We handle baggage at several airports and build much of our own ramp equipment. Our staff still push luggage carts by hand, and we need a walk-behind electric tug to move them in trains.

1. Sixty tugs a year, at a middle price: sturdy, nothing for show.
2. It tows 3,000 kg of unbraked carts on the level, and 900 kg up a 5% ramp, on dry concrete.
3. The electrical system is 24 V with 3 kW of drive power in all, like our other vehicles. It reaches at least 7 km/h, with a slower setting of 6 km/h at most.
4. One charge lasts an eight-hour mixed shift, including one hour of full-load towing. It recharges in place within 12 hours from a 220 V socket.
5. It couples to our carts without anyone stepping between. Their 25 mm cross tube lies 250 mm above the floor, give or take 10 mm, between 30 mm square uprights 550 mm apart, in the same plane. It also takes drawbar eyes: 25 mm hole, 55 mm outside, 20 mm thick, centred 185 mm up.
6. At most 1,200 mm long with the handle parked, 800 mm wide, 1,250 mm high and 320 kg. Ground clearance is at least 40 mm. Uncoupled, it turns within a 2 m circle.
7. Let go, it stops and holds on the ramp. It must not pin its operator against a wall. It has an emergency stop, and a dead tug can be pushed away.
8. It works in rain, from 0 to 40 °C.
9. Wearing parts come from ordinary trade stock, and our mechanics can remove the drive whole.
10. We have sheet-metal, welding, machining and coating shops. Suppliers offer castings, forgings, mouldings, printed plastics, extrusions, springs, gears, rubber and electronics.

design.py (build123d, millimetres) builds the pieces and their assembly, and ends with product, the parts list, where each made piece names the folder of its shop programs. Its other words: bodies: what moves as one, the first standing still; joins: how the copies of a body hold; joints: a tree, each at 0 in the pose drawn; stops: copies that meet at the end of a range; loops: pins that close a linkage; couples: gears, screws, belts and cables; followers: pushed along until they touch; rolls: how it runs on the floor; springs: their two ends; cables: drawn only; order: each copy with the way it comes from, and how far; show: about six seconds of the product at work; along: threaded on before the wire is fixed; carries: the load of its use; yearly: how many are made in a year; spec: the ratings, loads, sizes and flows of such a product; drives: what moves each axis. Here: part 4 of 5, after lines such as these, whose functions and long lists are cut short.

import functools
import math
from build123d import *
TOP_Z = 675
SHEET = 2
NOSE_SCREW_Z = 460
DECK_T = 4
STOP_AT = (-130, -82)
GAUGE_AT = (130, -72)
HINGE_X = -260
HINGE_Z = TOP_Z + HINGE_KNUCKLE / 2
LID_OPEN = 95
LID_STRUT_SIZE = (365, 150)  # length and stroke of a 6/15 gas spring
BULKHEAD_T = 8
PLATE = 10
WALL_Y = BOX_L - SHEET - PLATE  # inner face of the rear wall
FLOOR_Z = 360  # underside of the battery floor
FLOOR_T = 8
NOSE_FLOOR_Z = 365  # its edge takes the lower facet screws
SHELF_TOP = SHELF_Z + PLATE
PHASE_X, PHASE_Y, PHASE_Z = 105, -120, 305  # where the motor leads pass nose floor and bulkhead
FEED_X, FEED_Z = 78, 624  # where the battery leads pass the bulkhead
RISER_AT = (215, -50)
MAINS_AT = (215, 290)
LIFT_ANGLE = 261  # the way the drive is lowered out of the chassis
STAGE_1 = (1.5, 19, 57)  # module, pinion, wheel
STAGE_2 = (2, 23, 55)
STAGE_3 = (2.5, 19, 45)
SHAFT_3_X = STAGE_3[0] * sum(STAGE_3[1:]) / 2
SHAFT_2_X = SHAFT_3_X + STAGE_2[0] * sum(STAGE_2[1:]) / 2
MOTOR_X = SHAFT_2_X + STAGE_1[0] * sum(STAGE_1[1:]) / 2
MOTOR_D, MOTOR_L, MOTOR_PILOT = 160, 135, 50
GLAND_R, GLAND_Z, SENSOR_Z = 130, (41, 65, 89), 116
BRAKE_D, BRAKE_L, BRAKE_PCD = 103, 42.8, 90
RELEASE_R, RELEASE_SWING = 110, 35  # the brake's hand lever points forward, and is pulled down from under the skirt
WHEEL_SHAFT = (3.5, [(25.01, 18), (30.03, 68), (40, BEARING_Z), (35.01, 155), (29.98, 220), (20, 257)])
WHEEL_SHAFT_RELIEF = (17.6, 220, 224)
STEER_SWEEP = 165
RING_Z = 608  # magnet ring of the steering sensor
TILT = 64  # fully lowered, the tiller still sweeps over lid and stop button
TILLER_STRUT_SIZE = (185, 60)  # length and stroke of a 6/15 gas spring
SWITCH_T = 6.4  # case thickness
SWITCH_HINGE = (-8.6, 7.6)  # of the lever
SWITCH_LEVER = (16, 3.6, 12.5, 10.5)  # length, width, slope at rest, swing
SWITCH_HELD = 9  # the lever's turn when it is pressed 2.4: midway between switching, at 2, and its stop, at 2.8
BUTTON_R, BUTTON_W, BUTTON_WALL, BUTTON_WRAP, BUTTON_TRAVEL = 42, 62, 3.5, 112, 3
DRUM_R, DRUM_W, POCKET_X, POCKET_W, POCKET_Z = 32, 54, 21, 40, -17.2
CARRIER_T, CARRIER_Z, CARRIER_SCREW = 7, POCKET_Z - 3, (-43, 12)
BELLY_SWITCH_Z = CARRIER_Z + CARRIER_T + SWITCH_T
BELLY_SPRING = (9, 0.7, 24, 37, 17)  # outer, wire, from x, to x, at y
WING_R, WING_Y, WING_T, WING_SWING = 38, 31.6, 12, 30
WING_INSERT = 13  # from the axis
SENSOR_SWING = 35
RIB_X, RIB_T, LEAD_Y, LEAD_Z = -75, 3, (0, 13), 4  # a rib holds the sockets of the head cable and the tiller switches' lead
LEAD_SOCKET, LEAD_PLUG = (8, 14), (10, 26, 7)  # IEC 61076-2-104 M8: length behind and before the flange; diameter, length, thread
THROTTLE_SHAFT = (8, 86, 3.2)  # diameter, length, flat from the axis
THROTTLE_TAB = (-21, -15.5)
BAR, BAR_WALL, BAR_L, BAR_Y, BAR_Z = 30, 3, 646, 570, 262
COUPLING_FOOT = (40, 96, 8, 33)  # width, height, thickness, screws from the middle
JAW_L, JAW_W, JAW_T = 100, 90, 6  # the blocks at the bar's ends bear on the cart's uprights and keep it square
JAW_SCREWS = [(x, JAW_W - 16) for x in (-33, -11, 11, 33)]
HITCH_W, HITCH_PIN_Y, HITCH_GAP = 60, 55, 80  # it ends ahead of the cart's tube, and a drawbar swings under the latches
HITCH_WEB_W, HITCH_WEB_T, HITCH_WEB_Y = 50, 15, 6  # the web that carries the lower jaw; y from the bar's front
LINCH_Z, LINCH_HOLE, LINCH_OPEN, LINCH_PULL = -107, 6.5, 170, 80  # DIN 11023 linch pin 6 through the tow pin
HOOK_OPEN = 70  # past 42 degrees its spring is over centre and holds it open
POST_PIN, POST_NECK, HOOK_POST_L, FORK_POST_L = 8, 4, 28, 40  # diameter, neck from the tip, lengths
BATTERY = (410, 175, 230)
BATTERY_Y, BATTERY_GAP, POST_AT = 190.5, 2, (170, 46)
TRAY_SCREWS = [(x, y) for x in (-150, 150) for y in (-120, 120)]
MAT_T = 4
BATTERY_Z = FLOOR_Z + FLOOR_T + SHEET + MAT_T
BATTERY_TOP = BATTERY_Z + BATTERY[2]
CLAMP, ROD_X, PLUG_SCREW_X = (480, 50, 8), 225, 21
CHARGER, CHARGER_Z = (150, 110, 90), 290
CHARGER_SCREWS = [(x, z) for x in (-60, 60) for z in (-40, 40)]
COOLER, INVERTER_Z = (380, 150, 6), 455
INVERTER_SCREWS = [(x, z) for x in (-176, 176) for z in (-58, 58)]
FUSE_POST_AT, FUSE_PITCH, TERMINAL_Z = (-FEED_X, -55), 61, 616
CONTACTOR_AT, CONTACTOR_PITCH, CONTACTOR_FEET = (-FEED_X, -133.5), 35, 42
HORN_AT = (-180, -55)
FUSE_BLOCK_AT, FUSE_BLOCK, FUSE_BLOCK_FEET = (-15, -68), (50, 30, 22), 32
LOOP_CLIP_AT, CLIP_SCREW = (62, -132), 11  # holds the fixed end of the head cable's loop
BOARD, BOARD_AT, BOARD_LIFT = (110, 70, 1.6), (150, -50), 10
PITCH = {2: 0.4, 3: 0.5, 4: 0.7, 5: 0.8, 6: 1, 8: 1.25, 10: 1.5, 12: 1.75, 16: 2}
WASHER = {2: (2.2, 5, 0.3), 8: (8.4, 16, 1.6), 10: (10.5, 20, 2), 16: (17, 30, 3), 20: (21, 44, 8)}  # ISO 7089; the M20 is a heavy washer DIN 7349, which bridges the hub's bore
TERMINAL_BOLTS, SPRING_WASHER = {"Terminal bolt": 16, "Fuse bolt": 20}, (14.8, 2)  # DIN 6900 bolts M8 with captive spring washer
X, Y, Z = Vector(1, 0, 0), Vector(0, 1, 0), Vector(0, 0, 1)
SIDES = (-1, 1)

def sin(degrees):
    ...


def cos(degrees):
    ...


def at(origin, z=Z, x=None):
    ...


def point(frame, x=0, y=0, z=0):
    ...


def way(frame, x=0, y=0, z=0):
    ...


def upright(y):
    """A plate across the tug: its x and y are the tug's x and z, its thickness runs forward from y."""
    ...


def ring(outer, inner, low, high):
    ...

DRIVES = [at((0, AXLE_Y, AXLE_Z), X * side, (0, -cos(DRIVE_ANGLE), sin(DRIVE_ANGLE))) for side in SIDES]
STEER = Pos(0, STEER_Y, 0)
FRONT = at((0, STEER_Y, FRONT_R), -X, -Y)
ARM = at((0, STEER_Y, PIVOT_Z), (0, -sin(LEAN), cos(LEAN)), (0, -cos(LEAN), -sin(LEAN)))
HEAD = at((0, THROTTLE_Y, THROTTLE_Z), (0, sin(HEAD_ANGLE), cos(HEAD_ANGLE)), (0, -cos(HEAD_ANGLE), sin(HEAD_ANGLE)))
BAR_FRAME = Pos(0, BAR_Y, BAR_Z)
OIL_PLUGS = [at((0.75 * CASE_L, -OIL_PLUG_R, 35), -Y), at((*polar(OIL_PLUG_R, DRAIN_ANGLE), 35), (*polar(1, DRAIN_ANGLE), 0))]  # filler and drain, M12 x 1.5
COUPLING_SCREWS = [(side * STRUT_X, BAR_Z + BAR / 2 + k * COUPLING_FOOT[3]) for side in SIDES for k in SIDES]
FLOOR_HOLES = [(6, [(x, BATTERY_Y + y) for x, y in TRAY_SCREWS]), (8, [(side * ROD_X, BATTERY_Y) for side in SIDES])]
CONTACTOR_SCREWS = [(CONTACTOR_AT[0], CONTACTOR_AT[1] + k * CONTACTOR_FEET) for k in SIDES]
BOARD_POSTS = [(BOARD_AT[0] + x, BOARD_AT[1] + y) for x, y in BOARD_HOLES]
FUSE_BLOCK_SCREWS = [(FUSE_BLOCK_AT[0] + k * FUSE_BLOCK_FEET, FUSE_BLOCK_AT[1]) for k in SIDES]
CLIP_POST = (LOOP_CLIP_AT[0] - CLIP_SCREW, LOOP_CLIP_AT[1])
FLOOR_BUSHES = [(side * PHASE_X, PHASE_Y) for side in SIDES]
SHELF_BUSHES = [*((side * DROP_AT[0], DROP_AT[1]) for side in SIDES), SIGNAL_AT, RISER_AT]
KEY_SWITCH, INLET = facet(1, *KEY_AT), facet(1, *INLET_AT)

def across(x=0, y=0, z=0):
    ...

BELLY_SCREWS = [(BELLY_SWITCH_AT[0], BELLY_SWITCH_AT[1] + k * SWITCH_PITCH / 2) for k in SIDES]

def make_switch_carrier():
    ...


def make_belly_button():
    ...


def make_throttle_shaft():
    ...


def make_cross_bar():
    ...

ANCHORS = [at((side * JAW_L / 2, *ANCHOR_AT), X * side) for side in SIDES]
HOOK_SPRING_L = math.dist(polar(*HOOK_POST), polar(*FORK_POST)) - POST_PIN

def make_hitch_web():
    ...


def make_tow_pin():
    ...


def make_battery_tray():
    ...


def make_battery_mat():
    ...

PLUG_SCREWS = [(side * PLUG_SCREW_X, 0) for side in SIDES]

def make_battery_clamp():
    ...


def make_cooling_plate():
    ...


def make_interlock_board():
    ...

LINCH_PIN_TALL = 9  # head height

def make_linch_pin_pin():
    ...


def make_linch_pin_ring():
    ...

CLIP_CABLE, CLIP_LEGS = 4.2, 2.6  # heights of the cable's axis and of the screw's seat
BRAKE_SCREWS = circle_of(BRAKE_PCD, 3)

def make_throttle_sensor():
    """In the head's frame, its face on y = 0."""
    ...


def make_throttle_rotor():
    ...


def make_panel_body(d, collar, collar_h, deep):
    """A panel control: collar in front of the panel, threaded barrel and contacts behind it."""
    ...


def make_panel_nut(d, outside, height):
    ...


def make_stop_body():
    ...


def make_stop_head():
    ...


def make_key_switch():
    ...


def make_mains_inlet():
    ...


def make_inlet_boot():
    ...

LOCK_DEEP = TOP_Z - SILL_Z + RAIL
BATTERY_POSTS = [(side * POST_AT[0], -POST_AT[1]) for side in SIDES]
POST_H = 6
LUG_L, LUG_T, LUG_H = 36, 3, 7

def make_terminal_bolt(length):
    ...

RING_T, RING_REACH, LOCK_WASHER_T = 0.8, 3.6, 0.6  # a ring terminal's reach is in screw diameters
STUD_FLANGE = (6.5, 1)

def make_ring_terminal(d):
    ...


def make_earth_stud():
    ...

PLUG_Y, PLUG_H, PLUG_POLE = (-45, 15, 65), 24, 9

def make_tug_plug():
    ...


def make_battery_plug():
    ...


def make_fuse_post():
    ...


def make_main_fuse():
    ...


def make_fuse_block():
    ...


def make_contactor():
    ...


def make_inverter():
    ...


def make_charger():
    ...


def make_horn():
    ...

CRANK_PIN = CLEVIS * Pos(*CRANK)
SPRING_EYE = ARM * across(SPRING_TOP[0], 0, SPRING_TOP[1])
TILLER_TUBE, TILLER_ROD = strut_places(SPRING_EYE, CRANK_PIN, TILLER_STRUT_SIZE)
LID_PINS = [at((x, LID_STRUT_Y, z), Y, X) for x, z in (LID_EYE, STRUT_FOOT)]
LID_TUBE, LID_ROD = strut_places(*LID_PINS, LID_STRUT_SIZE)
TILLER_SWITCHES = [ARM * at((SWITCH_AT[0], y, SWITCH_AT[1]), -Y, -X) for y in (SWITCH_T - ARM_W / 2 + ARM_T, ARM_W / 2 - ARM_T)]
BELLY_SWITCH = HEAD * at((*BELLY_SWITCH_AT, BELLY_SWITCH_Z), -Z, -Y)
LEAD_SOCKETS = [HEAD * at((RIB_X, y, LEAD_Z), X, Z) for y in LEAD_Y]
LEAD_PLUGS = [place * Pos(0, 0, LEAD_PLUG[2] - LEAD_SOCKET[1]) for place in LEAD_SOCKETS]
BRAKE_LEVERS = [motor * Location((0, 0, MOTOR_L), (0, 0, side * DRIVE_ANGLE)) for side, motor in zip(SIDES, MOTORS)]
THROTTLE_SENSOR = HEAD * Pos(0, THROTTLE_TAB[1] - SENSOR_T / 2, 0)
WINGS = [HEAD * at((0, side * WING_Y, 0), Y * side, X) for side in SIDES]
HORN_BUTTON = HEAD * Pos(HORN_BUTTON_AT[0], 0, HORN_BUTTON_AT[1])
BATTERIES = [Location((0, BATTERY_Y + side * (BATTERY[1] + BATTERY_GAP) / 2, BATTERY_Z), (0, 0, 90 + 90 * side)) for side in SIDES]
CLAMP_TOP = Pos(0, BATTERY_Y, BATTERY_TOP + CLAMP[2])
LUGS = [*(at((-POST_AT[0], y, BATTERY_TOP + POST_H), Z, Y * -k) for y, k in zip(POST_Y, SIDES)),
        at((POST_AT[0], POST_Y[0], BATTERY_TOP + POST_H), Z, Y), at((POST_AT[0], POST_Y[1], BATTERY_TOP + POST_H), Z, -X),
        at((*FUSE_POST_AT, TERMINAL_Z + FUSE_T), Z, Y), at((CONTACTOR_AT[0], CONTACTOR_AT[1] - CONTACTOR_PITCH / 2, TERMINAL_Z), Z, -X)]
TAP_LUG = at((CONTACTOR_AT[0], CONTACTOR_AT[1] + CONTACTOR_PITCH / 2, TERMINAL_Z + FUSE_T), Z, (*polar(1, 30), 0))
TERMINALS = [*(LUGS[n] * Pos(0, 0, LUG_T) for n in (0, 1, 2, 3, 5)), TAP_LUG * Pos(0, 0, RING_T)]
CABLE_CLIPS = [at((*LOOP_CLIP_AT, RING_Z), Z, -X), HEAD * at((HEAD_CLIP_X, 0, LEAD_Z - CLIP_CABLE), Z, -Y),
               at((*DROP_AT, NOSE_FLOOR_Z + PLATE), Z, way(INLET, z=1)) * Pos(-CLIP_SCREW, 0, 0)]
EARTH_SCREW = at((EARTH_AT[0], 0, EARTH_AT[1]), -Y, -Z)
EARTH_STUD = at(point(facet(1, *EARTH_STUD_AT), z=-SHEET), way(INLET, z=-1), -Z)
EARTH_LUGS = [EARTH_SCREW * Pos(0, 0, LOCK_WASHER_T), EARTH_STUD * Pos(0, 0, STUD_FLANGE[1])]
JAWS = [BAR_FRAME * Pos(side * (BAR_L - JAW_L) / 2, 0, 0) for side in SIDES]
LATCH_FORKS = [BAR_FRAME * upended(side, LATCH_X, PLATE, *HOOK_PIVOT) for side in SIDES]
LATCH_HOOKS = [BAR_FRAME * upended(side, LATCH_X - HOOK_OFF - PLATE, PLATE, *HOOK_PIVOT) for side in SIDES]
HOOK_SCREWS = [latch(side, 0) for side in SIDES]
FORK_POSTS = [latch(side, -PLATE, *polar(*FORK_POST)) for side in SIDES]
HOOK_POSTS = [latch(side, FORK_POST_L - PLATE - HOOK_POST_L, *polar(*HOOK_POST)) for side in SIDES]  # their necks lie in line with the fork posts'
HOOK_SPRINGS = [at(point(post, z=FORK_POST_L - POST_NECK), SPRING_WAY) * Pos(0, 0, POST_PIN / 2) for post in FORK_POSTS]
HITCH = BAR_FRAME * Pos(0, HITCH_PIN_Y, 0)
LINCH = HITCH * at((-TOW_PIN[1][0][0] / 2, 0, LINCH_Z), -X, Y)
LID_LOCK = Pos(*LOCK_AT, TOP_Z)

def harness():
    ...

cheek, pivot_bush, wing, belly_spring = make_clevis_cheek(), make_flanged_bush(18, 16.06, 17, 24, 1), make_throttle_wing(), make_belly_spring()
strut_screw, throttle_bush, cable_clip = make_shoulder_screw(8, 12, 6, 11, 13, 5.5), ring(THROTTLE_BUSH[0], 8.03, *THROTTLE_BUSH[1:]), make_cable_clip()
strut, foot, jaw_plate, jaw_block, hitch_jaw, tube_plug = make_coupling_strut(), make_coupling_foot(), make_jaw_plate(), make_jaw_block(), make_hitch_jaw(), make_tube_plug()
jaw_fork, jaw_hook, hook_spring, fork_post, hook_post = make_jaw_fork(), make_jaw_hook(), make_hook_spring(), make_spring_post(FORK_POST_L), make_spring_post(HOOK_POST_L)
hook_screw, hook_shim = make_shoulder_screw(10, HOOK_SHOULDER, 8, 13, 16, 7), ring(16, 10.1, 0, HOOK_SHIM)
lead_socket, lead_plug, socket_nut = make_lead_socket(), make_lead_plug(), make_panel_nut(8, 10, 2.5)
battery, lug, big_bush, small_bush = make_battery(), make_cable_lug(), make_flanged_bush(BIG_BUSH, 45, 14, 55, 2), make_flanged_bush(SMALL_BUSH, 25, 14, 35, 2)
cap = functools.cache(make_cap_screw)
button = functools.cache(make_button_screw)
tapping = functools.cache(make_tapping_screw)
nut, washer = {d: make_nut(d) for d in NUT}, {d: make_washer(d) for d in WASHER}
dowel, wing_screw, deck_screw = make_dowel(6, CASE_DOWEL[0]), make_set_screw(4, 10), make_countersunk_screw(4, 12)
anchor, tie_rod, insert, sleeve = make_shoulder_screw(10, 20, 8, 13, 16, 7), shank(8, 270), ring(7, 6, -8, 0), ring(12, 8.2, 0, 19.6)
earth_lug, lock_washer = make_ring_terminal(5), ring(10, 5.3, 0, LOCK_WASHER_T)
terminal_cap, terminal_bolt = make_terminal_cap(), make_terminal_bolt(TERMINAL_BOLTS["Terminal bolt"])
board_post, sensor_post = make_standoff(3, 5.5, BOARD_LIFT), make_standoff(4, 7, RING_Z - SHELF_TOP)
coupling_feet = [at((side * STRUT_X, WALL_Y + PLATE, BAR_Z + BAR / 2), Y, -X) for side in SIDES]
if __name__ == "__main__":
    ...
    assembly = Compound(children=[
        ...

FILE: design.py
        HEAD * make_belly_button(),  # Belly button-1
        *[HEAD * at((BELLY_SPRING[2], side * BELLY_SPRING[4], 0), X) * belly_spring for side in SIDES],  # Belly spring
        HEAD * Pos(0, 0, CARRIER_Z) * make_switch_carrier(),  # Switch carrier-1
        HEAD * Pos(*CARRIER_SCREW, CARRIER_Z + CARRIER_T) * tapping(2.9, 13),  # Carrier screw-1
        *[HEAD * Pos(x, y, BELLY_SWITCH_Z) * tapping(2.2, 13) for x, y in BELLY_SCREWS],  # Belly switch screw
        LEAD_SOCKETS[0] * lead_socket,  # Head socket-1
        LEAD_SOCKETS[1] * lead_socket,  # Switch socket-1
        *[place * Pos(0, 0, -RIB_T) * socket_nut for place in LEAD_SOCKETS],  # Socket nut
        LEAD_PLUGS[0] * lead_plug,  # Head plug-1
        LEAD_PLUGS[1] * lead_plug,  # Switch plug-1
        *[place * wing for place in WINGS],  # Throttle wing
        *[place * at((WING_INSERT, 0, WING_T / 2), X) * ring(5, 4, -6, 0) for place in WINGS],  # Wing insert
        *[place * at((THROTTLE_SHAFT[2] + 10, 0, WING_T / 2), X) * wing_screw for place in WINGS],  # Wing screw
        HEAD * across() * make_throttle_shaft(),  # Throttle shaft-1
        *[HEAD * at((0, 0, 0), Y * side) * throttle_bush for side in SIDES],  # Throttle bush
        THROTTLE_SENSOR * make_throttle_sensor(),  # Throttle sensor-1
        THROTTLE_SENSOR * make_throttle_rotor(),  # Throttle rotor-1
        HEAD * Pos(*THROTTLE_TAB, POCKET_Z + 3) * tapping(2.9, 9.5),  # Throttle screw-1
        HORN_BUTTON * make_panel_body(16, 18, 3, 30),  # Horn button-1
        HORN_BUTTON * Pos(0, 0, -5) * make_panel_nut(16, 19, 3),  # Horn button nut-1
        BAR_FRAME * at((-BAR_L / 2, BAR / 2, BAR / 2), X, Y) * make_cross_bar(),  # Cross bar-1
        *[place * foot for place in coupling_feet],  # Coupling foot
        *[place * Pos(0, 0, COUPLING_FOOT[2]) * strut for place in coupling_feet],  # Coupling strut
        *[at((x, WALL_Y + PLATE + COUPLING_FOOT[2], z), Y) * washer[10] for x, z in COUPLING_SCREWS],  # Coupling washer
        *[at((x, WALL_Y + PLATE + COUPLING_FOOT[2] + WASHER[10][2], z), Y) * cap(10, 20) for x, z in COUPLING_SCREWS],  # Coupling screw
        *[BAR_FRAME * at((side * BAR_L / 2, BAR / 2, BAR / 2), X * side, Y) * tube_plug for side in SIDES],  # Tube plug
        *[place * Pos(0, 0, BAR) * jaw_plate for place in JAWS],  # Jaw plate
        *[place * jaw_block for place in JAWS],  # Jaw block
        *[place * Pos(x, y, BAR + JAW_T) * cap(8, 20) for place in JAWS for x, y in JAW_SCREWS],  # Jaw screw
        *[place * jaw_fork for place in LATCH_FORKS],  # Jaw fork
        *[place * jaw_hook for place in LATCH_HOOKS],  # Jaw hook
        *[place * hook_screw for place in HOOK_SCREWS],  # Hook screw
        *[place * hook_shim for place in HOOK_SCREWS],  # Hook shim
        *[place * fork_post for place in FORK_POSTS],  # Fork post
        *[place * hook_post for place in HOOK_POSTS],  # Hook post
        *[place * hook_spring for place in HOOK_SPRINGS],  # Hook spring
        *[place * end * anchor for place, end in zip(JAWS, ANCHORS)],  # Strap anchor
        *[HITCH * Pos(0, 0, z) * hitch_jaw for z in (-PLATE, -2 * PLATE - HITCH_GAP)],  # Hitch jaw
        BAR_FRAME * at((0, HITCH_WEB_Y, -PLATE - HITCH_GAP / 2), Y, X) * make_hitch_web(),  # Hitch web-1
        HITCH * make_tow_pin(),  # Tow pin-1
        LINCH * make_linch_pin_pin(),  # Linch pin-1
        LINCH * make_linch_pin_ring(),  # Linch ring-1
        Pos(0, BATTERY_Y, FLOOR_Z + FLOOR_T) * make_battery_tray(),  # Battery tray-1
        *[Pos(x, BATTERY_Y + y, FLOOR_Z + FLOOR_T + SHEET) * button(6, 10) for x, y in TRAY_SCREWS],  # Panel screw
        Pos(0, BATTERY_Y, BATTERY_Z - MAT_T) * make_battery_mat(),  # Battery mat-1
        *[place * battery for place in BATTERIES],  # Battery
        Pos(0, BATTERY_Y, BATTERY_TOP) * make_battery_clamp(),  # Battery clamp-1
        *[Pos(side * ROD_X, BATTERY_Y, FLOOR_Z + 268) * tie_rod for side in SIDES],  # Tie rod
        *[Pos(side * ROD_X, BATTERY_Y, FLOOR_Z + FLOOR_T) * nut[8] for side in SIDES],  # Clamp nut
        *[CLAMP_TOP * Pos(side * ROD_X, 0, 0) * washer[8] for side in SIDES],  # Washer M8
        *[CLAMP_TOP * Pos(side * ROD_X, 0, WASHER[8][2]) * nut[8] for side in SIDES],  # Clamp nut
        CLAMP_TOP * make_tug_plug(),  # Tug plug-1
        CLAMP_TOP * make_battery_plug(),  # Battery plug-1
        *[CLAMP_TOP * Pos(x, y, PLUG_H) * cap(5, 30) for x, y in PLUG_SCREWS],  # Plug screw
        Pos(*FUSE_POST_AT, SHELF_TOP) * make_fuse_post(),  # Fuse post-1
        at((FUSE_POST_AT[0], FUSE_POST_AT[1] - FUSE_PITCH / 2, TERMINAL_Z), Z, Y) * make_main_fuse(),  # Main fuse-1
        Pos(*CONTACTOR_AT, SHELF_TOP) * make_contactor(),  # Contactor-1
        *[Pos(x, y, SHELF_TOP + 2) * cap(5, 10) for x, y in CONTACTOR_SCREWS],  # Contactor screw
        *[place * lug for place in LUGS],  # Cable lug
        TAP_LUG * make_ring_terminal(8),  # Tap lug-1
        *[place * terminal_bolt for place in TERMINALS],  # Terminal bolt
        LUGS[4] * Pos(0, 0, LUG_T) * make_terminal_bolt(TERMINAL_BOLTS["Fuse bolt"]),  # Fuse bolt-1
        *[place * terminal_cap for place in LUGS[:4]],  # Terminal cap
        Pos(*FUSE_BLOCK_AT, SHELF_TOP) * make_fuse_block(),  # Fuse block-1
        *[Pos(x, y, SHELF_TOP + 3) * cap(5, 10) for x, y in FUSE_BLOCK_SCREWS],  # Fuse block screw
        Pos(*CLIP_POST, SHELF_TOP) * sensor_post,  # Clip post-1
        *[place * cable_clip for place in CABLE_CLIPS],  # Cable clip
        CABLE_CLIPS[0] * Pos(CLIP_SCREW, 0, CLIP_LEGS) * cap(4, 10),  # Loop clip screw-1
        CABLE_CLIPS[1] * Pos(CLIP_SCREW, 0, CLIP_LEGS) * tapping(3.5, 9.5),  # Head clip screw-1
        CABLE_CLIPS[2] * Pos(CLIP_SCREW, 0, CLIP_LEGS) * cap(4, 10),  # Mains clip screw-1
        EARTH_LUGS[0] * Pos(0, 0, RING_T) * cap(5, 10),  # Earth screw-1
        EARTH_STUD * make_earth_stud(),  # Earth stud-1
        *[place * earth_lug for place in EARTH_LUGS],  # Earth lug
        *[place * lock_washer for place in (EARTH_SCREW, EARTH_LUGS[1] * Pos(0, 0, RING_T))],  # Lock washer
        EARTH_LUGS[1] * Pos(0, 0, RING_T + LOCK_WASHER_T) * nut[5],  # Earth nut-1
        upright(0) * Pos(0, INVERTER_Z) * make_cooling_plate(),  # Cooling plate-1
        upright(-COOLER[2]) * Pos(0, INVERTER_Z) * make_inverter(),  # Inverter-1
        *[upright(-COOLER[2] - 8) * Pos(x, INVERTER_Z + z) * cap(6, 20) for x, z in INVERTER_SCREWS],  # Inverter screw
        at((0, BULKHEAD_T, CHARGER_Z), Y, X) * make_charger(),  # Charger-1
        *[upright(0) * Pos(x, CHARGER_Z + z) * cap(6, 16) for x, z in CHARGER_SCREWS],  # Charger screw
        Pos(*HORN_AT, SHELF_TOP) * make_horn(),  # Horn-1
        Pos(*BOARD_AT, SHELF_TOP + BOARD_LIFT) * make_interlock_board(),  # Interlock board-1
        *[Pos(x, y, SHELF_TOP) * board_post for x, y in BOARD_POSTS],  # Board post
        *[Pos(x, y, SHELF_TOP + BOARD_LIFT + BOARD[2]) * cap(3, 6) for x, y in BOARD_POSTS],  # Board screw
        Pos(*STOP_AT, TOP_Z) * make_stop_body(),  # Stop body-1
        Pos(*STOP_AT, TOP_Z) * make_stop_head(),  # Stop head-1
        *[place * make_panel_nut(22, 28, 6) for place in (Pos(*STOP_AT, TOP_Z - DECK_T), KEY_SWITCH * Pos(0, 0, -SHEET))],  # Panel nut
        KEY_SWITCH * make_key_switch(),  # Key switch-1
        Pos(*GAUGE_AT, TOP_Z) * make_panel_body(52, 58, 4, 36),  # Charge gauge-1
        Pos(*GAUGE_AT, TOP_Z - DECK_T) * ring(60, 52, -8, 0),  # Gauge ring-1
        INLET * make_mains_inlet(),  # Mains inlet-1
        INLET * make_inlet_boot(),  # Inlet boot-1
        *[upright(0) * Pos(side * PHASE_X, PHASE_Z) * big_bush for side in SIDES],  # Large cable bush
        *[Pos(x, y, NOSE_FLOOR_Z + PLATE) * big_bush for x, y in FLOOR_BUSHES],  # Large cable bush
        *[upright(0) * Pos(x, z) * small_bush for x, z in (MAINS_AT, (-FEED_X, FEED_Z), (FEED_X, FEED_Z))],  # Small cable bush
        *[Pos(x, y, SHELF_TOP) * small_bush for x, y in SHELF_BUSHES],  # Small cable bush
        Pos(*RISER_AT, NOSE_FLOOR_Z + PLATE) * small_bush,  # Small cable bush-8
    ])


S235, DC01, GEAR_STEEL = "mild steel S235", "steel DC01", "case-hardening steel 16MnCr5"
BLACK, GREEN, YELLOW, ZINC = "black paint", "#48b025 paint", "#f5c020 paint", "zinc steel"


def made(material, finish, *names, **more):
    return {name: {"folder": name.lower().replace(" ", "_"), "material": material, "finish": finish, **more} for name in names}


def unit(name, material, finish, grams, **more):
    return {"bought": name, "material": material, "finish": finish, "grams": grams, **more}


def thread(male, d, start, end, pitch=None):
    return {"male": male, "d": d, "pitch": pitch or PITCH[d], "from": list(start), "to": list(end)}


def axial(male, d, start, end, pitch=None, x=0, y=0):
    return thread(male, d, (x, y, start), (x, y, end), pitch)


def copies(name, *numbers):
    return [f"{name}-{n}" for n in numbers]


def run(name, first, last):
    return copies(name, *range(first, last + 1))


def put(what, source, travel, **more):
    return {"put": [what] if isinstance(what, str) else what, "from": list(source), "travel": travel, **more}


def moved(what, *path):
    return {"put": [what] if isinstance(what, str) else what, "path": [list(p) for p in path]}


def first(what):
    return {"put": [what] if isinstance(what, str) else what}


def group(name, *steps):
    return {"group": name, "steps": list(steps)}


def joined(how, *pairs):
    return [[a, b, how] for a, others in pairs for b in ([others] if isinstance(others, str) else others)]


def hinge_joint(name, on, frame, axis, **more):
    return {"name": name, "type": "hinge", "on": on, "moves": name, "at": list(point(frame)), "axis": list(axis), **more}


def slide_joint(name, on, frame, axis, limits, **more):
    return {"name": name, "type": "slide", "on": on, "moves": name, "at": list(point(frame)), "axis": list(axis), "range": limits, **more}


def bearing(size, n):
    return [f"Inner ring {size}-{n}", f"Outer ring {size}-{n}"]


def switch(n):
    return [f"Switch {part}-{n}" for part in ("case", "lever", "terminals")]


def drive_train(n, side):
    """Bodies, joins, joints, couples and steps of the near (1) or far (2) drive."""
    drive, name = DRIVES[n - 1], "near" if n == 1 else "far"
    out, tooth = X * side, way(drive, x=1)
    seat = 4 * (n - 1)

    def c(piece):
        return f"{piece}-{n}"

    def share(piece, count):
        return run(piece, count * (n - 1) + 1, count * n)

    key_1, key_2, key_3 = share("Gear key", 3)
    rings_3, rings_2 = copies("Inner ring 6204", seat + 1, seat + 3), copies("Inner ring 6204", seat + 2, seat + 4)
    wheel, third, second, motor, release = (f"{name} {part}" for part in ("wheel", "third shaft", "second shaft", "rotor", "brake release"))
    return {
        "bodies": {
            wheel: [*map(c, ("Wheel shaft", "Output wheel", "Hub key", "Inner ring 6205", "Inner ring 6207", "Wheel hub", "Hub washer", "Hub nut", "Rear rim", "Rear tyre")), key_3, *share("Wheel bolt", 4)],
            third: [c("Third shaft"), c("Second wheel"), key_2, *rings_3],
            second: [c("Second shaft"), c("First wheel"), key_1, *rings_2],
            motor: [*map(c, ("Motor rotor", "Motor pinion", "Pinion key", "Brake disc"))],
            release: [c("Brake lever")]},
        "joins": joined("press", (c("Wheel shaft"), [c("Output wheel"), c("Inner ring 6205"), c("Inner ring 6207")]), (c("Third shaft"), [c("Second wheel"), *rings_3]), (c("Second shaft"), [c("First wheel"), *rings_2]),
                        (c("Motor rotor"), c("Motor pinion")), (c("Axle housing"), c("Shaft seal")), ("Gear case-1", share("Case dowel", 2))) + joined("snap", (c("Axle housing"), c("Circlip")))
        + joined("glue", ("Gear case-1", c("Case cover"))),
        "joints": [hinge_joint(body, "frame", drive * Pos(x, 0, 60), X) for body, x in ((wheel, 0), (third, SHAFT_3_X), (second, SHAFT_2_X), (motor, MOTOR_X))]
        + [hinge_joint(release, "frame", BRAKE_LEVERS[n - 1] * Pos(0, 0, BRAKE_L), X, range=[0, RELEASE_SWING], holds_by=[c("Brake lever"), c("Brake body")])],
        "couples": [{"follows": fast, "drive": slow, "ratio": -stage[2] / stage[1], "between": [c(pinion), c(gear)]}
                    for fast, slow, stage, pinion, gear in ((third, wheel, STAGE_3, "Third shaft", "Output wheel"), (second, third, STAGE_2, "Second shaft", "Second wheel"), (motor, second, STAGE_1, "Motor pinion", "First wheel"))],
        # 1500 W at 3000 rpm is 4.8 N m; 17 : 1 at 92 % gives 75 N m and 177 rpm, 8 km/h on these tyres; the key's first position limits it to 6 km/h, for walking
        "drive": {"joint": wheel, "by": [c("Motor stator"), c("Motor rotor")], "rated": 75, "peak": 190, "speed": 1060, "brake": True},
        "aside": [
            # Each bearing is pressed onto its shaft by its inner ring; the three shafts then slide into the case in mesh, and the cover over them.
            group(third, first(c("Third shaft")), put(key_2, tooth, 30), put(c("Second wheel"), -out, 50), put(bearing(6204, seat + 1), -out, 30), put(bearing(6204, seat + 3), out, 30)),
            group(second, first(c("Second shaft")), put(key_1, tooth, 30), put(c("First wheel"), out, 50), put(bearing(6204, seat + 2), -out, 30), put(bearing(6204, seat + 4), out, 30)),
            group(wheel, first(c("Wheel shaft")), put(key_3, tooth, 30), put(c("Output wheel"), -out, 80), put(bearing(6205, n), -out, 30)),
            group(f"{name} gears", first(f"@{third}"), put(f"@{second}", tooth, 60), put(f"@{wheel}", -tooth, 60)),
            group(motor, first([c("Motor stator"), c("Motor rotor")]), group(f"{name} pinion", first(c("Motor pinion")), put(c("Pinion key"), tooth, 20)), put(f"@{name} pinion", -out, 60), put(c("Speed encoder"), tooth, 60), put(c("Motor O-ring"), -out, 60),
                  put([c("Brake body"), c("Brake disc"), c("Brake lever")], out, 50), put(share("Brake screw", 3), out, 70)),
            group(f"{name} housing", first(c("Axle housing")), put(c("Housing O-ring"), -out, 20))],
        "steps": [
            put(share("Case dowel", 2), out, 40), put(f"@{name} gears", out, 100),
            put(c("Case cover"), out, 200), put(share("Case screw", 10), out, 50), put(f"@{name} housing", out, 190), put(share("Housing screw", 4), out, 110),
            # The 6207 is drawn on by the hub nut and a sleeve, so that the gear case's bearings take no force.
            put(c("Shaft seal"), out, 140), put(bearing(6207, n), out, 130), put(c("Circlip"), out, 110), put(c("Hub key"), tooth, 20), put(f"@{motor}", out, 90), put(share("Motor screw", 4), out, 200)],
        "bolts": put(share("Drive bolt", 4), out, 40),
        "wheel": [put(c("Wheel hub"), out, 110), put(c("Hub washer"), out, 40), put(c("Hub nut"), out, 40), put([c("Rear rim"), c("Rear tyre")], out, 100), put(share("Wheel bolt", 4), out, 90)]}


def jaw_steps(n, side):
    """The near (1) or far (2) jaw block and latch."""
    name, inward = "near" if n == 1 else "far", X * -side
    return [group(f"{name} hook", first(f"Jaw hook-{n}"), put(f"Hook post-{n}", inward, 20)), put(f"Fork post-{n}", -inward, 50), put(f"Hook shim-{n}", inward, 15),
            put(f"@{name} hook", Y, 140), put(f"Hook screw-{n}", inward, 28), put(f"Hook spring-{n}", inward, 15), put(f"Jaw block-{n}", -Z, 80)]


TRAINS = [drive_train(n, side) for n, side in zip((1, 2), SIDES)]
HEAD_X, HEAD_UP, ARM_UP, ARM_AHEAD = way(HEAD, x=1), way(HEAD, z=1), way(ARM, z=1), way(ARM, x=1)
LOWERED = (0, -cos(LIFT_ANGLE), sin(LIFT_ANGLE))
MOTOR = "AC induction traction motor 24 V 1500 W 3000 rpm, hollow shaft, oil-tight flange, with winding temperature sensor"
BRAKE = "spring-applied brake 8 N m, 24 V 25 W, bore 14, 103 x 42.8, with latching rotary hand release and release switch"
TAPER = "taper roller bearing 30206, 30 x 62 x 17.25"
SWITCH = "subminiature microswitch with lever, roller, 20 x 10, changeover, gold contacts, 0.1 A, solder"
STOP = "emergency stop button with tall collar, for a 22 mm hole, 40 mm mushroom, twist release, 2 NC, 24 V 10 A"
THROTTLE = f"Hall throttle sensor 5 V, two opposed tracks 0.5 to 4.5 V, with centring spring, {SENSOR_SWING} degrees each way"
HINGE = "piano hinge 40 x 1.5, 360 long, black steel"
LOCK = "cam lock 19 x 20, cam 35 with run-up ramp"
REAR_WHEEL, FRONT_WHEEL = "solid rubber drive wheel 240 x 100 on steel rim", "solid rubber wheel 230 x 66 on steel rim"
LID_STRUT, TILLER_STRUT = (f"gas spring with eyes 6/15, stroke {stroke}, length {length}, {force} N" for (length, stroke), force in ((LID_STRUT_SIZE, 100), (TILLER_STRUT_SIZE, 250)))
HORN_SWITCH, GAUGE = "panel push button 16 mm, momentary, 24 V 2 A", "battery charge gauge 52 mm, 24 V"
HOOKS = ("near hook", "far hook")
LEADS = (("Head", 12), ("Switch", 4))
BEARING_STEEL = "bearing steel 100Cr6"
STANDARD = {
    "Panel screw": "ISO7380 M6x10", "Rail screw": "ISO7380 M4x8", "Lid screw": "ISO7380 M4x10", "Lid nut": "ISO10511 M4", "Nose screw": "ISO7380 M6x12", "Deck screw": "ISO10642 M4x12",
    "Washer M8": "ISO7089 M8", "Case dowel": "ISO2338 6x30", "Case screw": "ISO4762 M6x25", "Housing screw": "ISO4762 M8x70", "Housing O-ring": "ORING 58x2", "Motor O-ring": "ORING 47x1.5", "Drive bolt": "ISO4017 M10x25", "Motor screw": "ISO4762 M8x25",
    "Brake screw": "ISO4762 M5x50", "Hub nut": "ISO10511 M20x1.5", "Wheel bolt": "ISO4017 M12x20", "Sensor screw": "ISO4762 M4x16", "Axle washer": "ISO7089 M16",
    "Axle nut": "ISO7040 M16", "Collar set screw": "ISO4026 M8x16", "Clevis screw": "ISO4762 M6x60", "Crank pin": "ISO2338 8x45", "Pivot clip": "DIN6799 12", "Spring clip": "DIN6799 6",
    "Switch screw": "ISO4762 M2x12", "Switch washer": "ISO7089 M2", "Switch nut": "ISO4032 M2", "Neck insert": "INSERT M6x8", "Neck screw": "ISO7380 M6x10", "Head screw": "TAPPING 3.5x16", "Belly switch screw": "TAPPING 2.2x13",
    "Wing insert": "INSERT M4x6", "Wing screw": "ISO4026 M4x10", "Throttle screw": "TAPPING 2.9x9.5", "Coupling screw": "ISO4762 M10x20", "Coupling washer": "ISO7089 M10", "Jaw screw": "ISO4762 M8x20", "Tie rod": "ROD M8x270", "Clamp nut": "ISO7040 M8",
    "Plug screw": "ISO4762 M5x30", "Contactor screw": "ISO4762 M5x10", "Earth screw": "ISO4762 M5x10", "Earth nut": "ISO4032 M5",
    "Fuse block screw": "ISO4762 M5x10", "Loop clip screw": "ISO4762 M4x10", "Mains clip screw": "ISO4762 M4x10", "Head clip screw": "TAPPING 3.5x9.5", "Carrier screw": "TAPPING 2.9x13",
    "Inverter screw": "ISO4762 M6x20", "Charger screw": "ISO4762 M6x16", "Board screw": "ISO4762 M3x6",
    **{f"{part} ring {size}": f"BEARING {size}" for part in ("Inner", "Outer") for size in (6204, 6205)}}
FINISHED = {"Nose screw": "#2f7d1a paint", "Deck screw": YELLOW, **dict.fromkeys(("Rail screw", "Lid screw", "Neck screw", "Switch screw", "Switch washer", "Jaw screw", "Coupling screw", "Coupling washer", "Pivot clip", "Spring clip", "Drive bolt", "Motor screw", "Brake screw", "Head screw"), "blackened steel")}

product = {
    "name": "Airport luggage cart tug HUK 3000",
    "yearly": 60,
    "pieces": {
        **made(S235, BLACK, "Bulkhead", "Rear wall", "Drive plate", "Drive saddle", "Nose floor", "Nose shelf", "Gutter strip", "Head tube", "Steering stop", "Nose post", "Deck post", "Strut boss", "Hinge rail", "Lock rail",
               "Fork crown", "Fork leg", "Stop pin", "Tiller arm", "Arm back", "Coupling foot", "Jaw plate", "Jaw block", "Jaw fork", "Jaw hook", "Hitch jaw", "Hitch web", "Battery clamp"),
        **made(S235, BLACK, "Battery floor", threads=[axial(False, d, 0, FLOOR_T, None, x, y) for d, spots in FLOOR_HOLES for x, y in spots]),
        **made(DC01, GREEN, "Side panel", "Nose cover", "Rear panel"),
        **made(DC01, YELLOW, "Lid"),
        **made(S235, YELLOW, "Deck", "Lid lug"),
        **made(DC01, BLACK, "Battery tray"),
        **made(DC01, ZINC, "Drive shim"),
        **made("foam", "black rubber", "Deck seal", "Lid seal"),
        **made("rubber EPDM", "black rubber", "Battery mat"),
        **made("cast iron", BLACK, "Gear case"),
        **made("aluminium 6061-T6", "black anodised aluminium", "Case cover"),
        **made(GEAR_STEEL, "ground steel", "Motor pinion", "Second shaft", "Third shaft", "First wheel", "Second wheel", "Output wheel"),
        **made("alloy steel 42CrMo4", "ground steel", "Wheel shaft", threads=[axial(True, 20, WHEEL_SHAFT_RELIEF[2], WHEEL_SHAFT[1][-1][1], 1.5)]),
        **made("alloy steel 42CrMo4", BLACK, "Stem"),
        **made("structural steel S355", BLACK, "Cross bar", "Coupling strut"),
        **made("steel C45", "blackened steel", "Axle housing", "Clevis cheek", "Pivot pin"),
        **made("steel C45", ZINC, "Wheel hub", "Front axle", "Steering collar", "Tow pin"),
        **made("free-cutting steel 11SMnPb30", ZINC, "Dust cap", "Wheel spacer", "Bearing spacer"),
        **made("stainless steel 303", "stainless steel", "Throttle shaft"),
        **made("PA12", "#262424 plastic", "Head shell", "Switch carrier"),
        **made("PA12", "#58c030 plastic", "Head cover"),
        **made("PA12", "#e8452a plastic", "Belly button"),
        **made("PA12", "#c4c2bc plastic", "Throttle wing"),
        **made("spring steel", "spring steel", "Belly spring", "Hook spring"),
        **made("aluminium 5052-H32", "aluminium", "Cooling plate"),
        **made("FR4", "green", "Interlock board"),
        **{name: {"bought": size, **({"finish": FINISHED[name]} if name in FINISHED else {})} for name, size in STANDARD.items()},
        "Motor stator": unit(MOTOR, "aluminium, steel and copper", BLACK, 11500, threads=[*(axial(False, 5, MOTOR_L, MOTOR_L - 10, None, x, y) for x, y in BRAKE_SCREWS), thread(False, 12, (MOTOR_D / 2 + 2, 0, SENSOR_Z), (46, 0, SENSOR_Z), 1)]),
        "Motor rotor": unit(MOTOR, "steel and aluminium", "steel", 4300),
        "Speed encoder": unit("two-channel Hall speed encoder M12, 5 V", "brass", "nickel", 40, threads=[axial(True, 12, 0, -36, 1)]),
        "Brake body": unit(BRAKE, S235, "blackened steel", 1356),
        "Brake disc": unit(BRAKE, "steel hub, aluminium disc with linings", "black plastic", 144),
        "Brake lever": unit(BRAKE, S235, "blackened steel", 160),
        "Inner ring 6207": unit("ball bearing 6207-2RS, 35 x 72 x 17", BEARING_STEEL, "ground steel", 90),
        "Outer ring 6207": unit("ball bearing 6207-2RS, 35 x 72 x 17", BEARING_STEEL, "ground steel", 200),
        "Steering cup": unit(TAPER, BEARING_STEEL, "ground steel", 76),
        "Steering cone": unit(TAPER, BEARING_STEEL, "ground steel", 154),
        "Stem nut": unit("shaft nut KM 6, M30 x 1.5", "steel C45", ZINC, 43, threads=[axial(False, 30, 0, 7, 1.5)]),
        "Shaft seal": unit("rotary shaft seal 40 x 62 x 7, type A, nbr", "rubber NBR", "black rubber", 26),
        "Circlip": unit("internal circlip DIN 472, 72 x 2.5", "spring steel", "blackened steel", 19, flexible=True),
        "Breather": unit("breather plug M12 x 1.5, taper thread, with sintered filter", "brass", "brass", 20, threads=[axial(True, 12, 0, -10, 1.5)]),
        "Drain plug": unit("taper screw plug DIN 906 M12 x 1.5", "steel", ZINC, 6, threads=[axial(True, 12, 0, -10, 1.5)]),
        "Pinion key": unit("parallel key DIN 6885 A 5 x 5 x 20", "steel C45", "steel", 4),
        "Gear key": unit("parallel key DIN 6885 A 8 x 7 x 18", "steel C45", "steel", 7),
        "Hub key": unit("parallel key DIN 6885 A 8 x 7 x 32", "steel C45", "steel", 13),
        "Hub washer": unit("heavy washer DIN 7349 M20, 21 x 44 x 8", "steel C45", ZINC, 74),
        "Rear tyre": unit(REAR_WHEEL, "rubber NR", "#333032 rubber", 3600),
        "Rear rim": unit(REAR_WHEEL, S235, "#9a9896 paint", 1700),
        "Front tyre": unit(FRONT_WHEEL, "rubber NR", "#262626 rubber", 2300),
        "Front rim": unit(FRONT_WHEEL, S235, ZINC, 1300),
        "Pivot bush": unit("flanged composite bush 16 x 18 x 17, flange 24", "steel with bronze and PTFE lining", "tin-plated steel", 8),
        "Tiller spring tube": unit(TILLER_STRUT, S235, BLACK, 55),
        "Tiller spring rod": unit(TILLER_STRUT, "steel C35", "blackened steel", 30),
        "Lid strut tube": unit(LID_STRUT, S235, BLACK, 95),
        "Lid strut rod": unit(LID_STRUT, "steel C35", "chrome", 50),
        "Spring sleeve": unit("spacer sleeve 8.2 x 12 x 19.6", "PA6", "black plastic", 1.4),
        "Spring pin": unit("clevis pin 8 x 60 with head and groove for DIN 6799", "steel C35", "blackened steel", 25),
        "Throttle bush": unit("plain bronze bush 8 x 10 x 10, ISO 4379", "phosphor bronze", "brass", 2.5),
        "Strut screw": unit("shoulder screw 8 x 12, M6, ISO 7379, 12.9", "steel 12.9", "blackened steel", 12, threads=[axial(True, 6, 0, -11)]),
        "Strap anchor": unit("shoulder screw 10 x 20, M8, ISO 7379, 12.9", "steel 12.9", "blackened steel", 27, threads=[axial(True, 8, 0, -13)]),
        "Hook screw": unit("shoulder screw 10 x 12, M8, ISO 7379, 12.9", "steel 12.9", "blackened steel", 22, threads=[axial(True, 8, 0, -13)]),
        "Hook shim": unit("shim ring DIN 988, 10 x 16 x 1.5", "spring steel", "blackened steel", 1.4),
        **{name: unit(f"grooved pin with neck DIN 1469 C, 8 x {length}", "free-cutting steel", "blackened steel", grams) for name, length, grams in (("Fork post", FORK_POST_L, 15), ("Hook post", HOOK_POST_L, 11))},
        "Linch pin": unit("linch pin 6 x 42, shaft up to 28, DIN 11023", "mild steel", ZINC, 13.9),
        "Linch ring": unit("linch pin 6 x 42, shaft up to 28, DIN 11023", "spring steel", ZINC, 10),
        "Tube plug": unit("ribbed tube plug 30 x 30 x 3", "LDPE", "black plastic", 5),
        "Hinge fixed leaf": unit(HINGE, DC01, "#2c2c30 paint", 120),
        "Hinge moving leaf": unit(HINGE, DC01, "#2c2c30 paint", 100),
        "Lock body": unit(LOCK, "zinc", BLACK, 21, threads=[axial(True, 19, 0, 1 - LOCK_DEEP, 1)]),
        "Lock nut": unit(LOCK, "steel", ZINC, 3, threads=[axial(False, 19, 0, -3, 1)]),
        "Lock plug": unit(LOCK, "zinc", BLACK, 17),
        "Lock cam": unit(LOCK, "steel", ZINC, 16),
        "Switch case": unit(SWITCH, "PBT", "black plastic", 1.3),
        "Switch terminals": unit(SWITCH, "brass", "silver-plated", 0.28),
        "Switch lever": unit(SWITCH, "stainless steel 301", "stainless steel", 0.25),
        "Throttle sensor": unit(THROTTLE, "PBT", "black plastic", 12),
        "Throttle rotor": unit(THROTTLE, "PBT", "white plastic", 2),

        "Horn button": unit(HORN_SWITCH, "PA6", "#d8e8c8 plastic", 9, threads=[axial(True, 16, 0, -15, 1)]),
        "Horn button nut": unit(HORN_SWITCH, "brass", "nickel", 3, threads=[axial(False, 16, 0, -3, 1)]),
        **{f"{name} socket": unit(f"keyed M8 panel socket, {pins} pins, 30 V, with leads", "brass", "nickel", 5, threads=[axial(True, 8, 0, -LEAD_SOCKET[1], 1)]) for name, pins in LEADS},
        **{f"{name} plug": unit(f"keyed M8 cable plug, {pins} pins, 30 V", "TPU and brass", "black plastic", 5, threads=[axial(False, 8, 0, -LEAD_PLUG[2], 1)]) for name, pins in LEADS},
        "Socket nut": unit("panel nut M8 x 1", "brass", "nickel", 1, threads=[axial(False, 8, 0, -2.5, 1)]),
        "Magnet ring": unit("encoder magnet ring 28 x 41 x 10", "ferrite on steel", "black plastic", 35),
        "Steering sensor": unit("magnetic angle sensor read head, 5 V", "PBT", "black plastic", 20),
        **dict.fromkeys(("Sensor post", "Clip post"), unit("hexagon standoff M4 x 63, male and female", "steel", ZINC, 20, threads=[axial(True, 4, 0, -8), axial(False, 4, RING_Z - SHELF_TOP, RING_Z - SHELF_TOP - 8.8)])),
        "Board post": unit("hexagon standoff M3 x 10, male and female", "brass", "nickel", 2, threads=[axial(True, 3, 0, -6), axial(False, 3, BOARD_LIFT, BOARD_LIFT - 6.6)]),
        "Battery": unit("sealed lead-acid traction battery 12 V 130 Ah", "lead in ABS", "dark grey plastic", 38000, threads=[axial(False, 8, BATTERY[2] + POST_H, BATTERY[2] + POST_H - 16, None, x, y) for x, y in BATTERY_POSTS]),
        "Cable lug": unit("crimped tube lug 35 mm2, M8, with shrink sleeve", "copper", "tin-plated copper", 18),
        "Earth lug": unit("crimped ring terminal 1.5 mm2, M5", "copper", "tin-plated copper", 1),
        "Tap lug": unit("crimped ring terminal 6 mm2, M8", "copper", "tin-plated copper", 4),
        **{name: unit(f"hex bolt M8 x {length} with captive spring washer, class 8.8, DIN 6900", "steel, class 8.8", ZINC, 14, threads=[axial(True, 8, 0, SPRING_WASHER[1] - length)]) for name, length in TERMINAL_BOLTS.items()},
        "Terminal cap": unit("insulating cap for an M8 battery terminal", "rubber EPDM", "black rubber", 4),
        "Fuse block": unit("two-way blade fuse block with cover, fuses 25 A and 7.5 A, 32 V", "PA6 V0", "black plastic", 45),
        "Cable clip": unit("nylon cable clip 6 mm with a latch that reopens, 10 wide, M4, black", "PA6", "black plastic", 0.7),
        "Earth stud": unit("weld stud ISO 13918 PT M5 x 12", "mild steel", "copper", 2, threads=[axial(True, 5, STUD_FLANGE[1], 12)]),
        "Lock washer": unit("serrated lock washer DIN 6798 A 5.3", "spring steel", ZINC, 0.3),
        "Tug plug": unit("keyed battery connector 175 A, fixed half", "PC", "red plastic", 110),
        "Battery plug": unit("keyed battery connector 175 A, free half", "PC", "red plastic", 110),
        "Fuse post": unit("standoff insulator M8 x 71", "bakelite", "red plastic", 90, threads=[axial(True, 8, 0, -9), axial(False, 8, TERMINAL_Z - SHELF_TOP, TERMINAL_Z - SHELF_TOP - 16)]),
        "Main fuse": unit("ANL fuse 200 A 32 V", "copper", "tin-plated copper", 25),
        "Contactor": unit("main contactor 200 A, coil 24 V 12 W", "steel, copper and PA6", "black plastic", 640, threads=[axial(False, 8, TERMINAL_Z - SHELF_TOP, TERMINAL_Z - SHELF_TOP - 16, None, 0, k * CONTACTOR_PITCH / 2) for k in SIDES]),
        "Inverter": unit("dual AC traction inverter 24 V, 2 x 250 A, with precharge, contactor driver, brake outputs, 5 V sensor supply and keyed sockets", "aluminium and PC", "dark grey plastic", 4200),
        "Charger": unit("battery charger 220 V to 24 V 15 A, IP65, with drive interlock", "aluminium", "black anodised aluminium", 2200, threads=[axial(False, 6, 0, 12, None, x, y) for x, y in CHARGER_SCREWS]),
        "Horn": unit("horn 24 V 10 W", "steel", BLACK, 150, threads=[axial(True, 6, 0, -9)]),
        "Stop body": unit(STOP, "PA6", "#3a2410 plastic", 42, threads=[axial(True, 22, 0, -20, 1.5)]),
        "Stop head": unit(STOP, "PA6", "#e02820 plastic", 14),
        "Panel nut": unit("fixing ring M22 x 1.5", "PA6", "grey plastic", 4, threads=[axial(False, 22, 0, -6, 1.5)]),
        "Key switch": unit("panel key switch 22 mm, 3 positions, maintained, 2 NO, 24 V 5 A", "zinc", "chrome", 70, threads=[axial(True, 22, 0, -20, 1.5)]),
        "Charge gauge": unit(GAUGE, "ABS", "black plastic", 70, threads=[axial(True, 52, 0, -16, 1.5)]),
        "Gauge ring": unit(GAUGE, "ABS", "black plastic", 6, threads=[axial(False, 52, 0, -8, 1.5)]),
        "Mains inlet": unit("IEC appliance inlet C14, 10 A, with fuse T4A, snap-in, 2 mm panel", "PA6 V0", "black plastic", 17),
        "Inlet boot": unit("insulating boot for a fused C14 inlet", "rubber EPDM", "black rubber", 9),
        "Collar bush": unit("split snap-in cable bush 11 x 7", "PA6", "black plastic", 0.7),
        "Large cable bush": unit("snap-in cable bush 50 x 45", "PA6", "black plastic", 7),
        "Small cable bush": unit("snap-in cable bush 30 x 25", "PA6", "black plastic", 4),
    },
    "bodies": {
        "frame": ["Bulkhead-1"],
        **{name: members for train in TRAINS for name, members in train["bodies"].items()},
        "steering": ["Fork crown-1", "Stop pin-1", "Stem-1", "Magnet ring-1", "Hub key-3", "Steering collar-1", "Collar set screw-1", "Crank pin-1", "Front axle-1", "Axle washer-1", "Axle nut-1", "Bearing spacer-1",
                     *(copy for name in ("Fork leg", "Steering cone", "Dust cap", "Stem nut", "Wheel spacer", "Clevis cheek", "Pivot bush") for copy in copies(name, 1, 2)),
                     *run("Clevis screw", 1, 4), "Collar bush-1", *copies("Inner ring 6204", 9, 10)],
        "front wheel": ["Front tyre-1", "Front rim-1", *copies("Outer ring 6204", 9, 10)],
        "tiller": ["Tiller arm-1", "Arm back-1", "Pivot pin-1", "Pivot clip-1", "Spring pin-1", "Spring clip-1", "Cable clip-2", "Head clip screw-1", "Head shell-1", "Head cover-1", "Throttle sensor-1", "Throttle screw-1", "Horn button-1", "Horn button nut-1",
                   "Switch carrier-1", "Carrier screw-1", "Head socket-1", "Switch socket-1", "Head plug-1", "Switch plug-1", *copies("Socket nut", 1, 2),
                   *run("Switch case", 1, 3), *run("Switch terminals", 1, 3), *(copy for name in ("Spring sleeve", "Throttle bush", "Belly spring", "Belly switch screw") for copy in copies(name, 1, 2)),
                   *(copy for name in ("Switch screw", "Switch washer", "Switch nut", "Neck insert", "Neck screw", "Head screw") for copy in run(name, 1, 4))],
        "spring tube": ["Tiller spring tube-1"],
        "spring rod": ["Tiller spring rod-1"],
        "throttle": ["Throttle shaft-1", "Throttle rotor-1", *copies("Throttle wing", 1, 2), *copies("Wing insert", 1, 2), *copies("Wing screw", 1, 2)],
        "belly button": ["Belly button-1"],
        "near tiller switch": ["Switch lever-1"],
        "far tiller switch": ["Switch lever-2"],
        "belly switch": ["Switch lever-3"],
        "stop button": ["Stop head-1"],
        "lid": ["Lid-1", "Lid lug-1", "Hinge moving leaf-1", "Lock body-1", "Lock nut-1", "Strut screw-1", "Washer M8-1", *run("Lid screw", 1, 4), *run("Lid nut", 1, 4)],
        "lid lock": ["Lock plug-1", "Lock cam-1"],
        "strut tube": ["Lid strut tube-1"],
        "strut rod": ["Lid strut rod-1"],
        "near hook": ["Jaw hook-1", "Hook post-1"],
        "far hook": ["Jaw hook-2", "Hook post-2"],
        "tow pin": ["Tow pin-1"],
        "linch pin": ["Linch pin-1"],
        "linch ring": ["Linch ring-1"],
    },
    "joins": [
        # MIG fillet welds, and one stud weld
        *joined("weld", ("Bulkhead-1", ["Battery floor-1", "Nose floor-1", "Nose shelf-1", "Gutter strip-1", "Steering stop-1", "Strut boss-1", "Hinge rail-1", "Lock rail-1"]),
                ("Rear wall-1", ["Battery floor-1", "Hinge rail-1", "Lock rail-1", *copies("Drive plate", 1, 2)]), ("Battery floor-1", copies("Drive plate", 1, 2)),
                ("Head tube-1", ["Nose floor-1", "Nose shelf-1", "Nose post-1"]), ("Nose floor-1", "Steering stop-1"), ("Nose shelf-1", run("Deck post", 1, 4)),
                ("Fork crown-1", ["Stem-1", "Stop pin-1", *copies("Fork leg", 1, 2)]), ("Tiller arm-1", "Arm back-1"), ("Lid-1", "Lid lug-1"), ("Nose cover-1", "Earth stud-1"),
                ("Cross bar-1", ["Hitch jaw-1", *copies("Coupling strut", 1, 2), *copies("Jaw plate", 1, 2), *copies("Jaw fork", 1, 2)]), ("Hitch web-1", copies("Hitch jaw", 1, 2)),
                ("Coupling strut-1", "Coupling foot-1"), ("Coupling strut-2", "Coupling foot-2"),
                *((f"Drive plate-{n}", f"Drive saddle-{n}") for n in (1, 2))),
        *joined("press", ("Head tube-1", copies("Steering cup", 1, 2)), ("Stem-1", "Steering cone-1"), ("Front rim-1", copies("Outer ring 6204", 9, 10)),
                ("Clevis cheek-1", ["Pivot bush-1", "Crank pin-1"]), ("Clevis cheek-2", ["Pivot bush-2", "Crank pin-1"]),
                *((f"{a}-{n}", f"{b}-{n}") for a, b in (("Jaw fork", "Fork post"), ("Jaw hook", "Hook post")) for n in (1, 2)),
                ("Mains inlet-1", "Inlet boot-1"), *((f"Terminal bolt-{n}", f"Terminal cap-{n}") for n in range(1, 5))),
        *joined("press", ("Head shell-1", run("Neck insert", 1, 4)), ("Throttle wing-1", "Wing insert-1"), ("Throttle wing-2", "Wing insert-2")),
        *joined("press", ("Tug plug-1", "Battery plug-1"), ("Cross bar-1", copies("Tube plug", 1, 2)), ("Steering collar-1", "Collar bush-1"), ("Nose shelf-1", run("Small cable bush", 4, 7)),
                ("Bulkhead-1", [*copies("Large cable bush", 1, 2), *run("Small cable bush", 1, 3)]), ("Nose floor-1", [*copies("Large cable bush", 3, 4), "Small cable bush-8"])),
        *joined("glue", ("Stem-1", "Magnet ring-1"), ("Head shell-1", copies("Throttle bush", 1, 2)), ("Deck-1", "Deck seal-1"), ("Lid seal-1", ["Lock rail-1", "Rear wall-1"])),
        *joined("snap", ("Pivot pin-1", "Pivot clip-1"), ("Spring pin-1", "Spring clip-1"), ("Nose cover-1", "Mains inlet-1")),
        # Screws of the drive, steering, tiller, lid strut and coupling that have no lock nut go in with medium threadlocker.
        *(join for train in TRAINS for join in train["joins"]),
    ],
    "joints": [
        *(joint for train in TRAINS for joint in train["joints"]),
        hinge_joint("steering", "frame", STEER * Pos(0, 0, NOSE_SCREW_Z), Z, range=[-STEER_SWEEP, STEER_SWEEP]),
        hinge_joint("front wheel", "steering", FRONT, X),
        hinge_joint("tiller", "steering", ARM, X, range=[0, TILT], holds_by="hand"),
        hinge_joint("spring tube", "tiller", SPRING_EYE, X),
        slide_joint("spring rod", "spring tube", CRANK_PIN, way(TILLER_TUBE, x=1), [-40, 2]),
        hinge_joint("throttle", "tiller", HEAD, X, range=[-WING_SWING, WING_SWING], holds_by="hand"),
        slide_joint("belly button", "tiller", HEAD * Pos(DRUM_R, 0, 0), -HEAD_X, [0, BUTTON_TRAVEL]),
        *(hinge_joint(name, "tiller", place * Pos(*SWITCH_HINGE, SWITCH_T / 2), way(place, z=-1), range=[-held, SWITCH_LEVER[3] - held])
          for name, place, held in zip(("near tiller switch", "far tiller switch", "belly switch"), (*TILLER_SWITCHES, BELLY_SWITCH), (0, 0, SWITCH_HELD))),
        slide_joint("stop button", "frame", Pos(*STOP_AT, TOP_Z + 22), -Z, [0, 5], holds_by=["Stop head-1", "Stop body-1"]),
        hinge_joint("lid", "frame", Pos(HINGE_X, BATTERY_Y, HINGE_Z), -Y, range=[0, LID_OPEN], after={"lid lock": 90}, holds_by="hand"),
        hinge_joint("lid lock", "lid", LID_LOCK, Z, range=[0, 90]),
        hinge_joint("strut tube", "lid", LID_PINS[0], Y),
        slide_joint("strut rod", "strut tube", LID_PINS[1], way(LID_TUBE, x=1), [-2, LID_STRUT_SIZE[0] - (point(LID_PINS[0]) - point(LID_PINS[1])).length]),
        *(hinge_joint(name, "frame", place * Pos(0, 0, PLATE / 2), X, range=[0, HOOK_OPEN]) for name, place in zip(HOOKS, LATCH_HOOKS)),
        slide_joint("tow pin", "frame", HITCH, Z, [0, 135], comes_out=True, holds_by="hand", after={"linch ring": LINCH_OPEN, "linch pin": LINCH_PULL}),
        slide_joint("linch pin", "tow pin", LINCH, -X, [0, LINCH_PULL], comes_out=True, after={"linch ring": LINCH_OPEN}),
        hinge_joint("linch ring", "linch pin", LINCH * Pos(0, 0, LINCH_PIN_TALL / 2), way(LINCH, x=1), range=[0, LINCH_OPEN], holds_by=["Linch pin-1", "Linch ring-1"]),
    ],
    "stops": [
        *({"joint": "steering", "at": side * STEER_SWEEP, "between": ["Stop pin-1", "Steering stop-1"]} for side in SIDES),
        {"joint": "tiller", "at": 0, "between": ["Arm back-1", "Clevis cheek-1"]},
        {"joint": "tiller", "at": TILT, "between": ["Tiller arm-1", "Clevis cheek-1"]},
        *({"joint": "throttle", "at": side * WING_SWING, "between": ["Throttle wing-1", "Head shell-1"]} for side in SIDES),
        {"joint": "belly button", "at": 0, "between": ["Belly button-1", "Throttle bush-1"]},
        {"joint": "belly button", "at": BUTTON_TRAVEL, "between": ["Belly button-1", "Head shell-1"]},
        *({"joint": name, "at": end, "between": [f"Jaw hook-{n}", "Cross bar-1"]} for n, name in enumerate(HOOKS, 1) for end in (0, HOOK_OPEN)),
        {"joint": "lid", "at": 0, "between": ["Lid-1", "Lid seal-1"]},
        {"joint": "lid", "at": LID_OPEN, "between": ["Lid strut rod-1", "Lid strut tube-1"]},
    ],
    "loops": [{"between": ["spring rod", "steering"], "at": list(point(CRANK_PIN)), "axis": [1, 0, 0]},
              {"between": ["strut rod", "frame"], "at": list(point(LID_PINS[1])), "axis": [0, 1, 0]}],
    "couples": [couple for train in TRAINS for couple in train["couples"]],
    "followers": [{"joint": "near tiller switch", "between": ["Switch lever-1", "Clevis cheek-1"], "toward": -1},
                  {"joint": "far tiller switch", "between": ["Switch lever-2", "Clevis cheek-2"], "toward": -1},
                  {"joint": "belly switch", "between": ["Switch lever-3", "Belly button-1"], "toward": -1}],
    "springs": [{"copy": f"Belly spring-{n}", "from": ["tiller", list(point(HEAD, BELLY_SPRING[2], side * BELLY_SPRING[4]))], "to": ["belly button", list(point(HEAD, BELLY_SPRING[3], side * BELLY_SPRING[4]))]} for n, side in zip((1, 2), SIDES)]
    + [{"copy": f"Hook spring-{n}", "from": ["frame", list(point(place))], "to": [name, list(point(place, z=HOOK_SPRING_L))]} for n, name, place in zip((1, 2), HOOKS, HOOK_SPRINGS)],
    "drives": [train["drive"] for train in TRAINS],
    "rolls": {"along": [0, -1, 0], "wheels": [["near wheel", "Rear tyre-1"], ["far wheel", "Rear tyre-2"], ["front wheel", "Front tyre-1"]]},
    # Supply rails
    #   24 V traction: two 12 V 130 Ah batteries in series > battery connector > 200 A fuse > contactor > inverter; 35 mm2, 155 A at rated power, 320 A peak.
    #   24 V control: from the 200 A fuse > 7.5 A fuse > interlock board (5 A fuse) > key switch > stop button > charge-inhibit relay > contactor coil, brakes and the inverter's key input; 3.3 A.
    #   24 V for the head's switches: from the key switch, through a 200 mA resettable fuse on the board; 5 mA a contact.
    #   5 V: from the inverter, which reads the throttle and steering sensors against it; 40 mA.
    #   220 V mains: fused inlet > charger; the inlet's earth has its own screw on the bulkhead and a stud in the nose cover.
    #   24 V charging, 15 A: charger > 25 A fuse > the contactor's battery side, and back from the inverter's minus. Pulling the battery connector makes every lead dead.
    # Each motor: three 16 mm2 phases from its half of the inverter. Its encoder and winding sensor: one screened lead to that half. Its brake: the inverter's brake output, 1 A.
    # The contactor's coil returns through the inverter's driver. The inverter first charges its capacitors from its key input and tests for welded tips, then closes the contactor; on a fault it drops it.
    # Throttle, belly switch, horn button and both tiller switches: ten cores of the head cable to the board, then the signal cable to the inverter. Steering sensor, horn, gauge: their own leads to the board.
    # Each control is read twice, in opposite senses: the throttle's two tracks, both contacts of the belly switch, and one tiller switch's making and the other's breaking contact.
    # A broken core reads 0 V; a pair that disagrees stops the tug.
    # The key's positions are off, walking (6 km/h) and full speed, which needs the key's second contact.
    # The stop button opens the contactor and takes the brakes' supply away, so that both brakes close.
    "cables": harness(),
    "order": [
        first("Bulkhead-1"), put("Battery floor-1", Y, 50), put("Rear wall-1", Y, 50), put(copies("Drive plate", 1, 2), -Z, 200), put("Drive saddle-1", X, 30), put("Drive saddle-2", -X, 30),
        put(["Hinge rail-1", "Lock rail-1"], Z, 40), put("Gutter strip-1", -Y, 30), put("Strut boss-1", Z, 60),
        put("Nose floor-1", -Y, 50), put("Steering stop-1", -Z, 60), put("Nose shelf-1", -Y, 50), put("Head tube-1", Z, 300), put("Nose post-1", -Y, 80), put(run("Deck post", 1, 4), Z, 140),
        put("Steering cup-1", -Z, 60), put("Steering cup-2", Z, 60),
        put("Battery tray-1", X, 520), put(run("Panel screw", 17, 20), Z, 320), moved("Battery mat-1", Z * 35, X * 520),
        put([*copies("Large cable bush", 1, 2), "Small cable bush-1"], -Y, 280), moved([*copies("Large cable bush", 3, 4), "Small cable bush-8"], Z * 25, Y * -240),
        moved(copies("Small cable bush", 2, 3), Y * -35, Z * 90), put(run("Small cable bush", 4, 7), Z, 150), moved("Cable clip-3", Z * 10, Y * -120), moved("Mains clip screw-1", Z * 20, Y * -120),
        moved("Charger-1", Y * 10, Z * -200), put(run("Charger screw", 1, 4), -Y, 30), put("Cooling plate-1", X, 500), put("Inverter-1", X, 500), put(run("Inverter screw", 1, 4), -Y, 40),
        *(put(f"{name}-1", -Y, 20) for name in ("Lock washer", "Earth lug", "Earth screw")),
        *(step for train in TRAINS for step in train["aside"]),
        group("drive", first("Gear case-1"), *(put(plug, way(DRIVES[1] * place, z=1), 20) for plug, place in zip(("Breather-1", "Drain plug-1"), OIL_PLUGS)), *(step for train in TRAINS for step in train["steps"])),
        put("@drive", LOWERED, 350), put(copies("Drive shim", 1, 2), LOWERED, 130), *(train["bolts"] for train in TRAINS),
        group("fork", first("Fork crown-1"), put(copies("Fork leg", 1, 2), -Z, 30), put(["Stem-1", "Stop pin-1"], Z, 60), put("Dust cap-1", Z, 400), put("Steering cone-1", Z, 400)),
        put("@fork", -Z, 460), put("Steering cone-2", Z, 140), put("Dust cap-2", Z, 120), put("Stem nut-1", Z, 120), put("Stem nut-2", Z, 120), put("Magnet ring-1", Z, 100),
        group("front wheel", first(["Front rim-1", "Front tyre-1"]), put(bearing(6204, 9), X, 30), put("Bearing spacer-1", -X, 70), put(bearing(6204, 10), -X, 30)),
        put("@front wheel", -Z, 200), put(copies("Wheel spacer", 1, 2), -Z, 130), put("Front axle-1", X, 150), put("Axle washer-1", -X, 40), put("Axle nut-1", -X, 40),
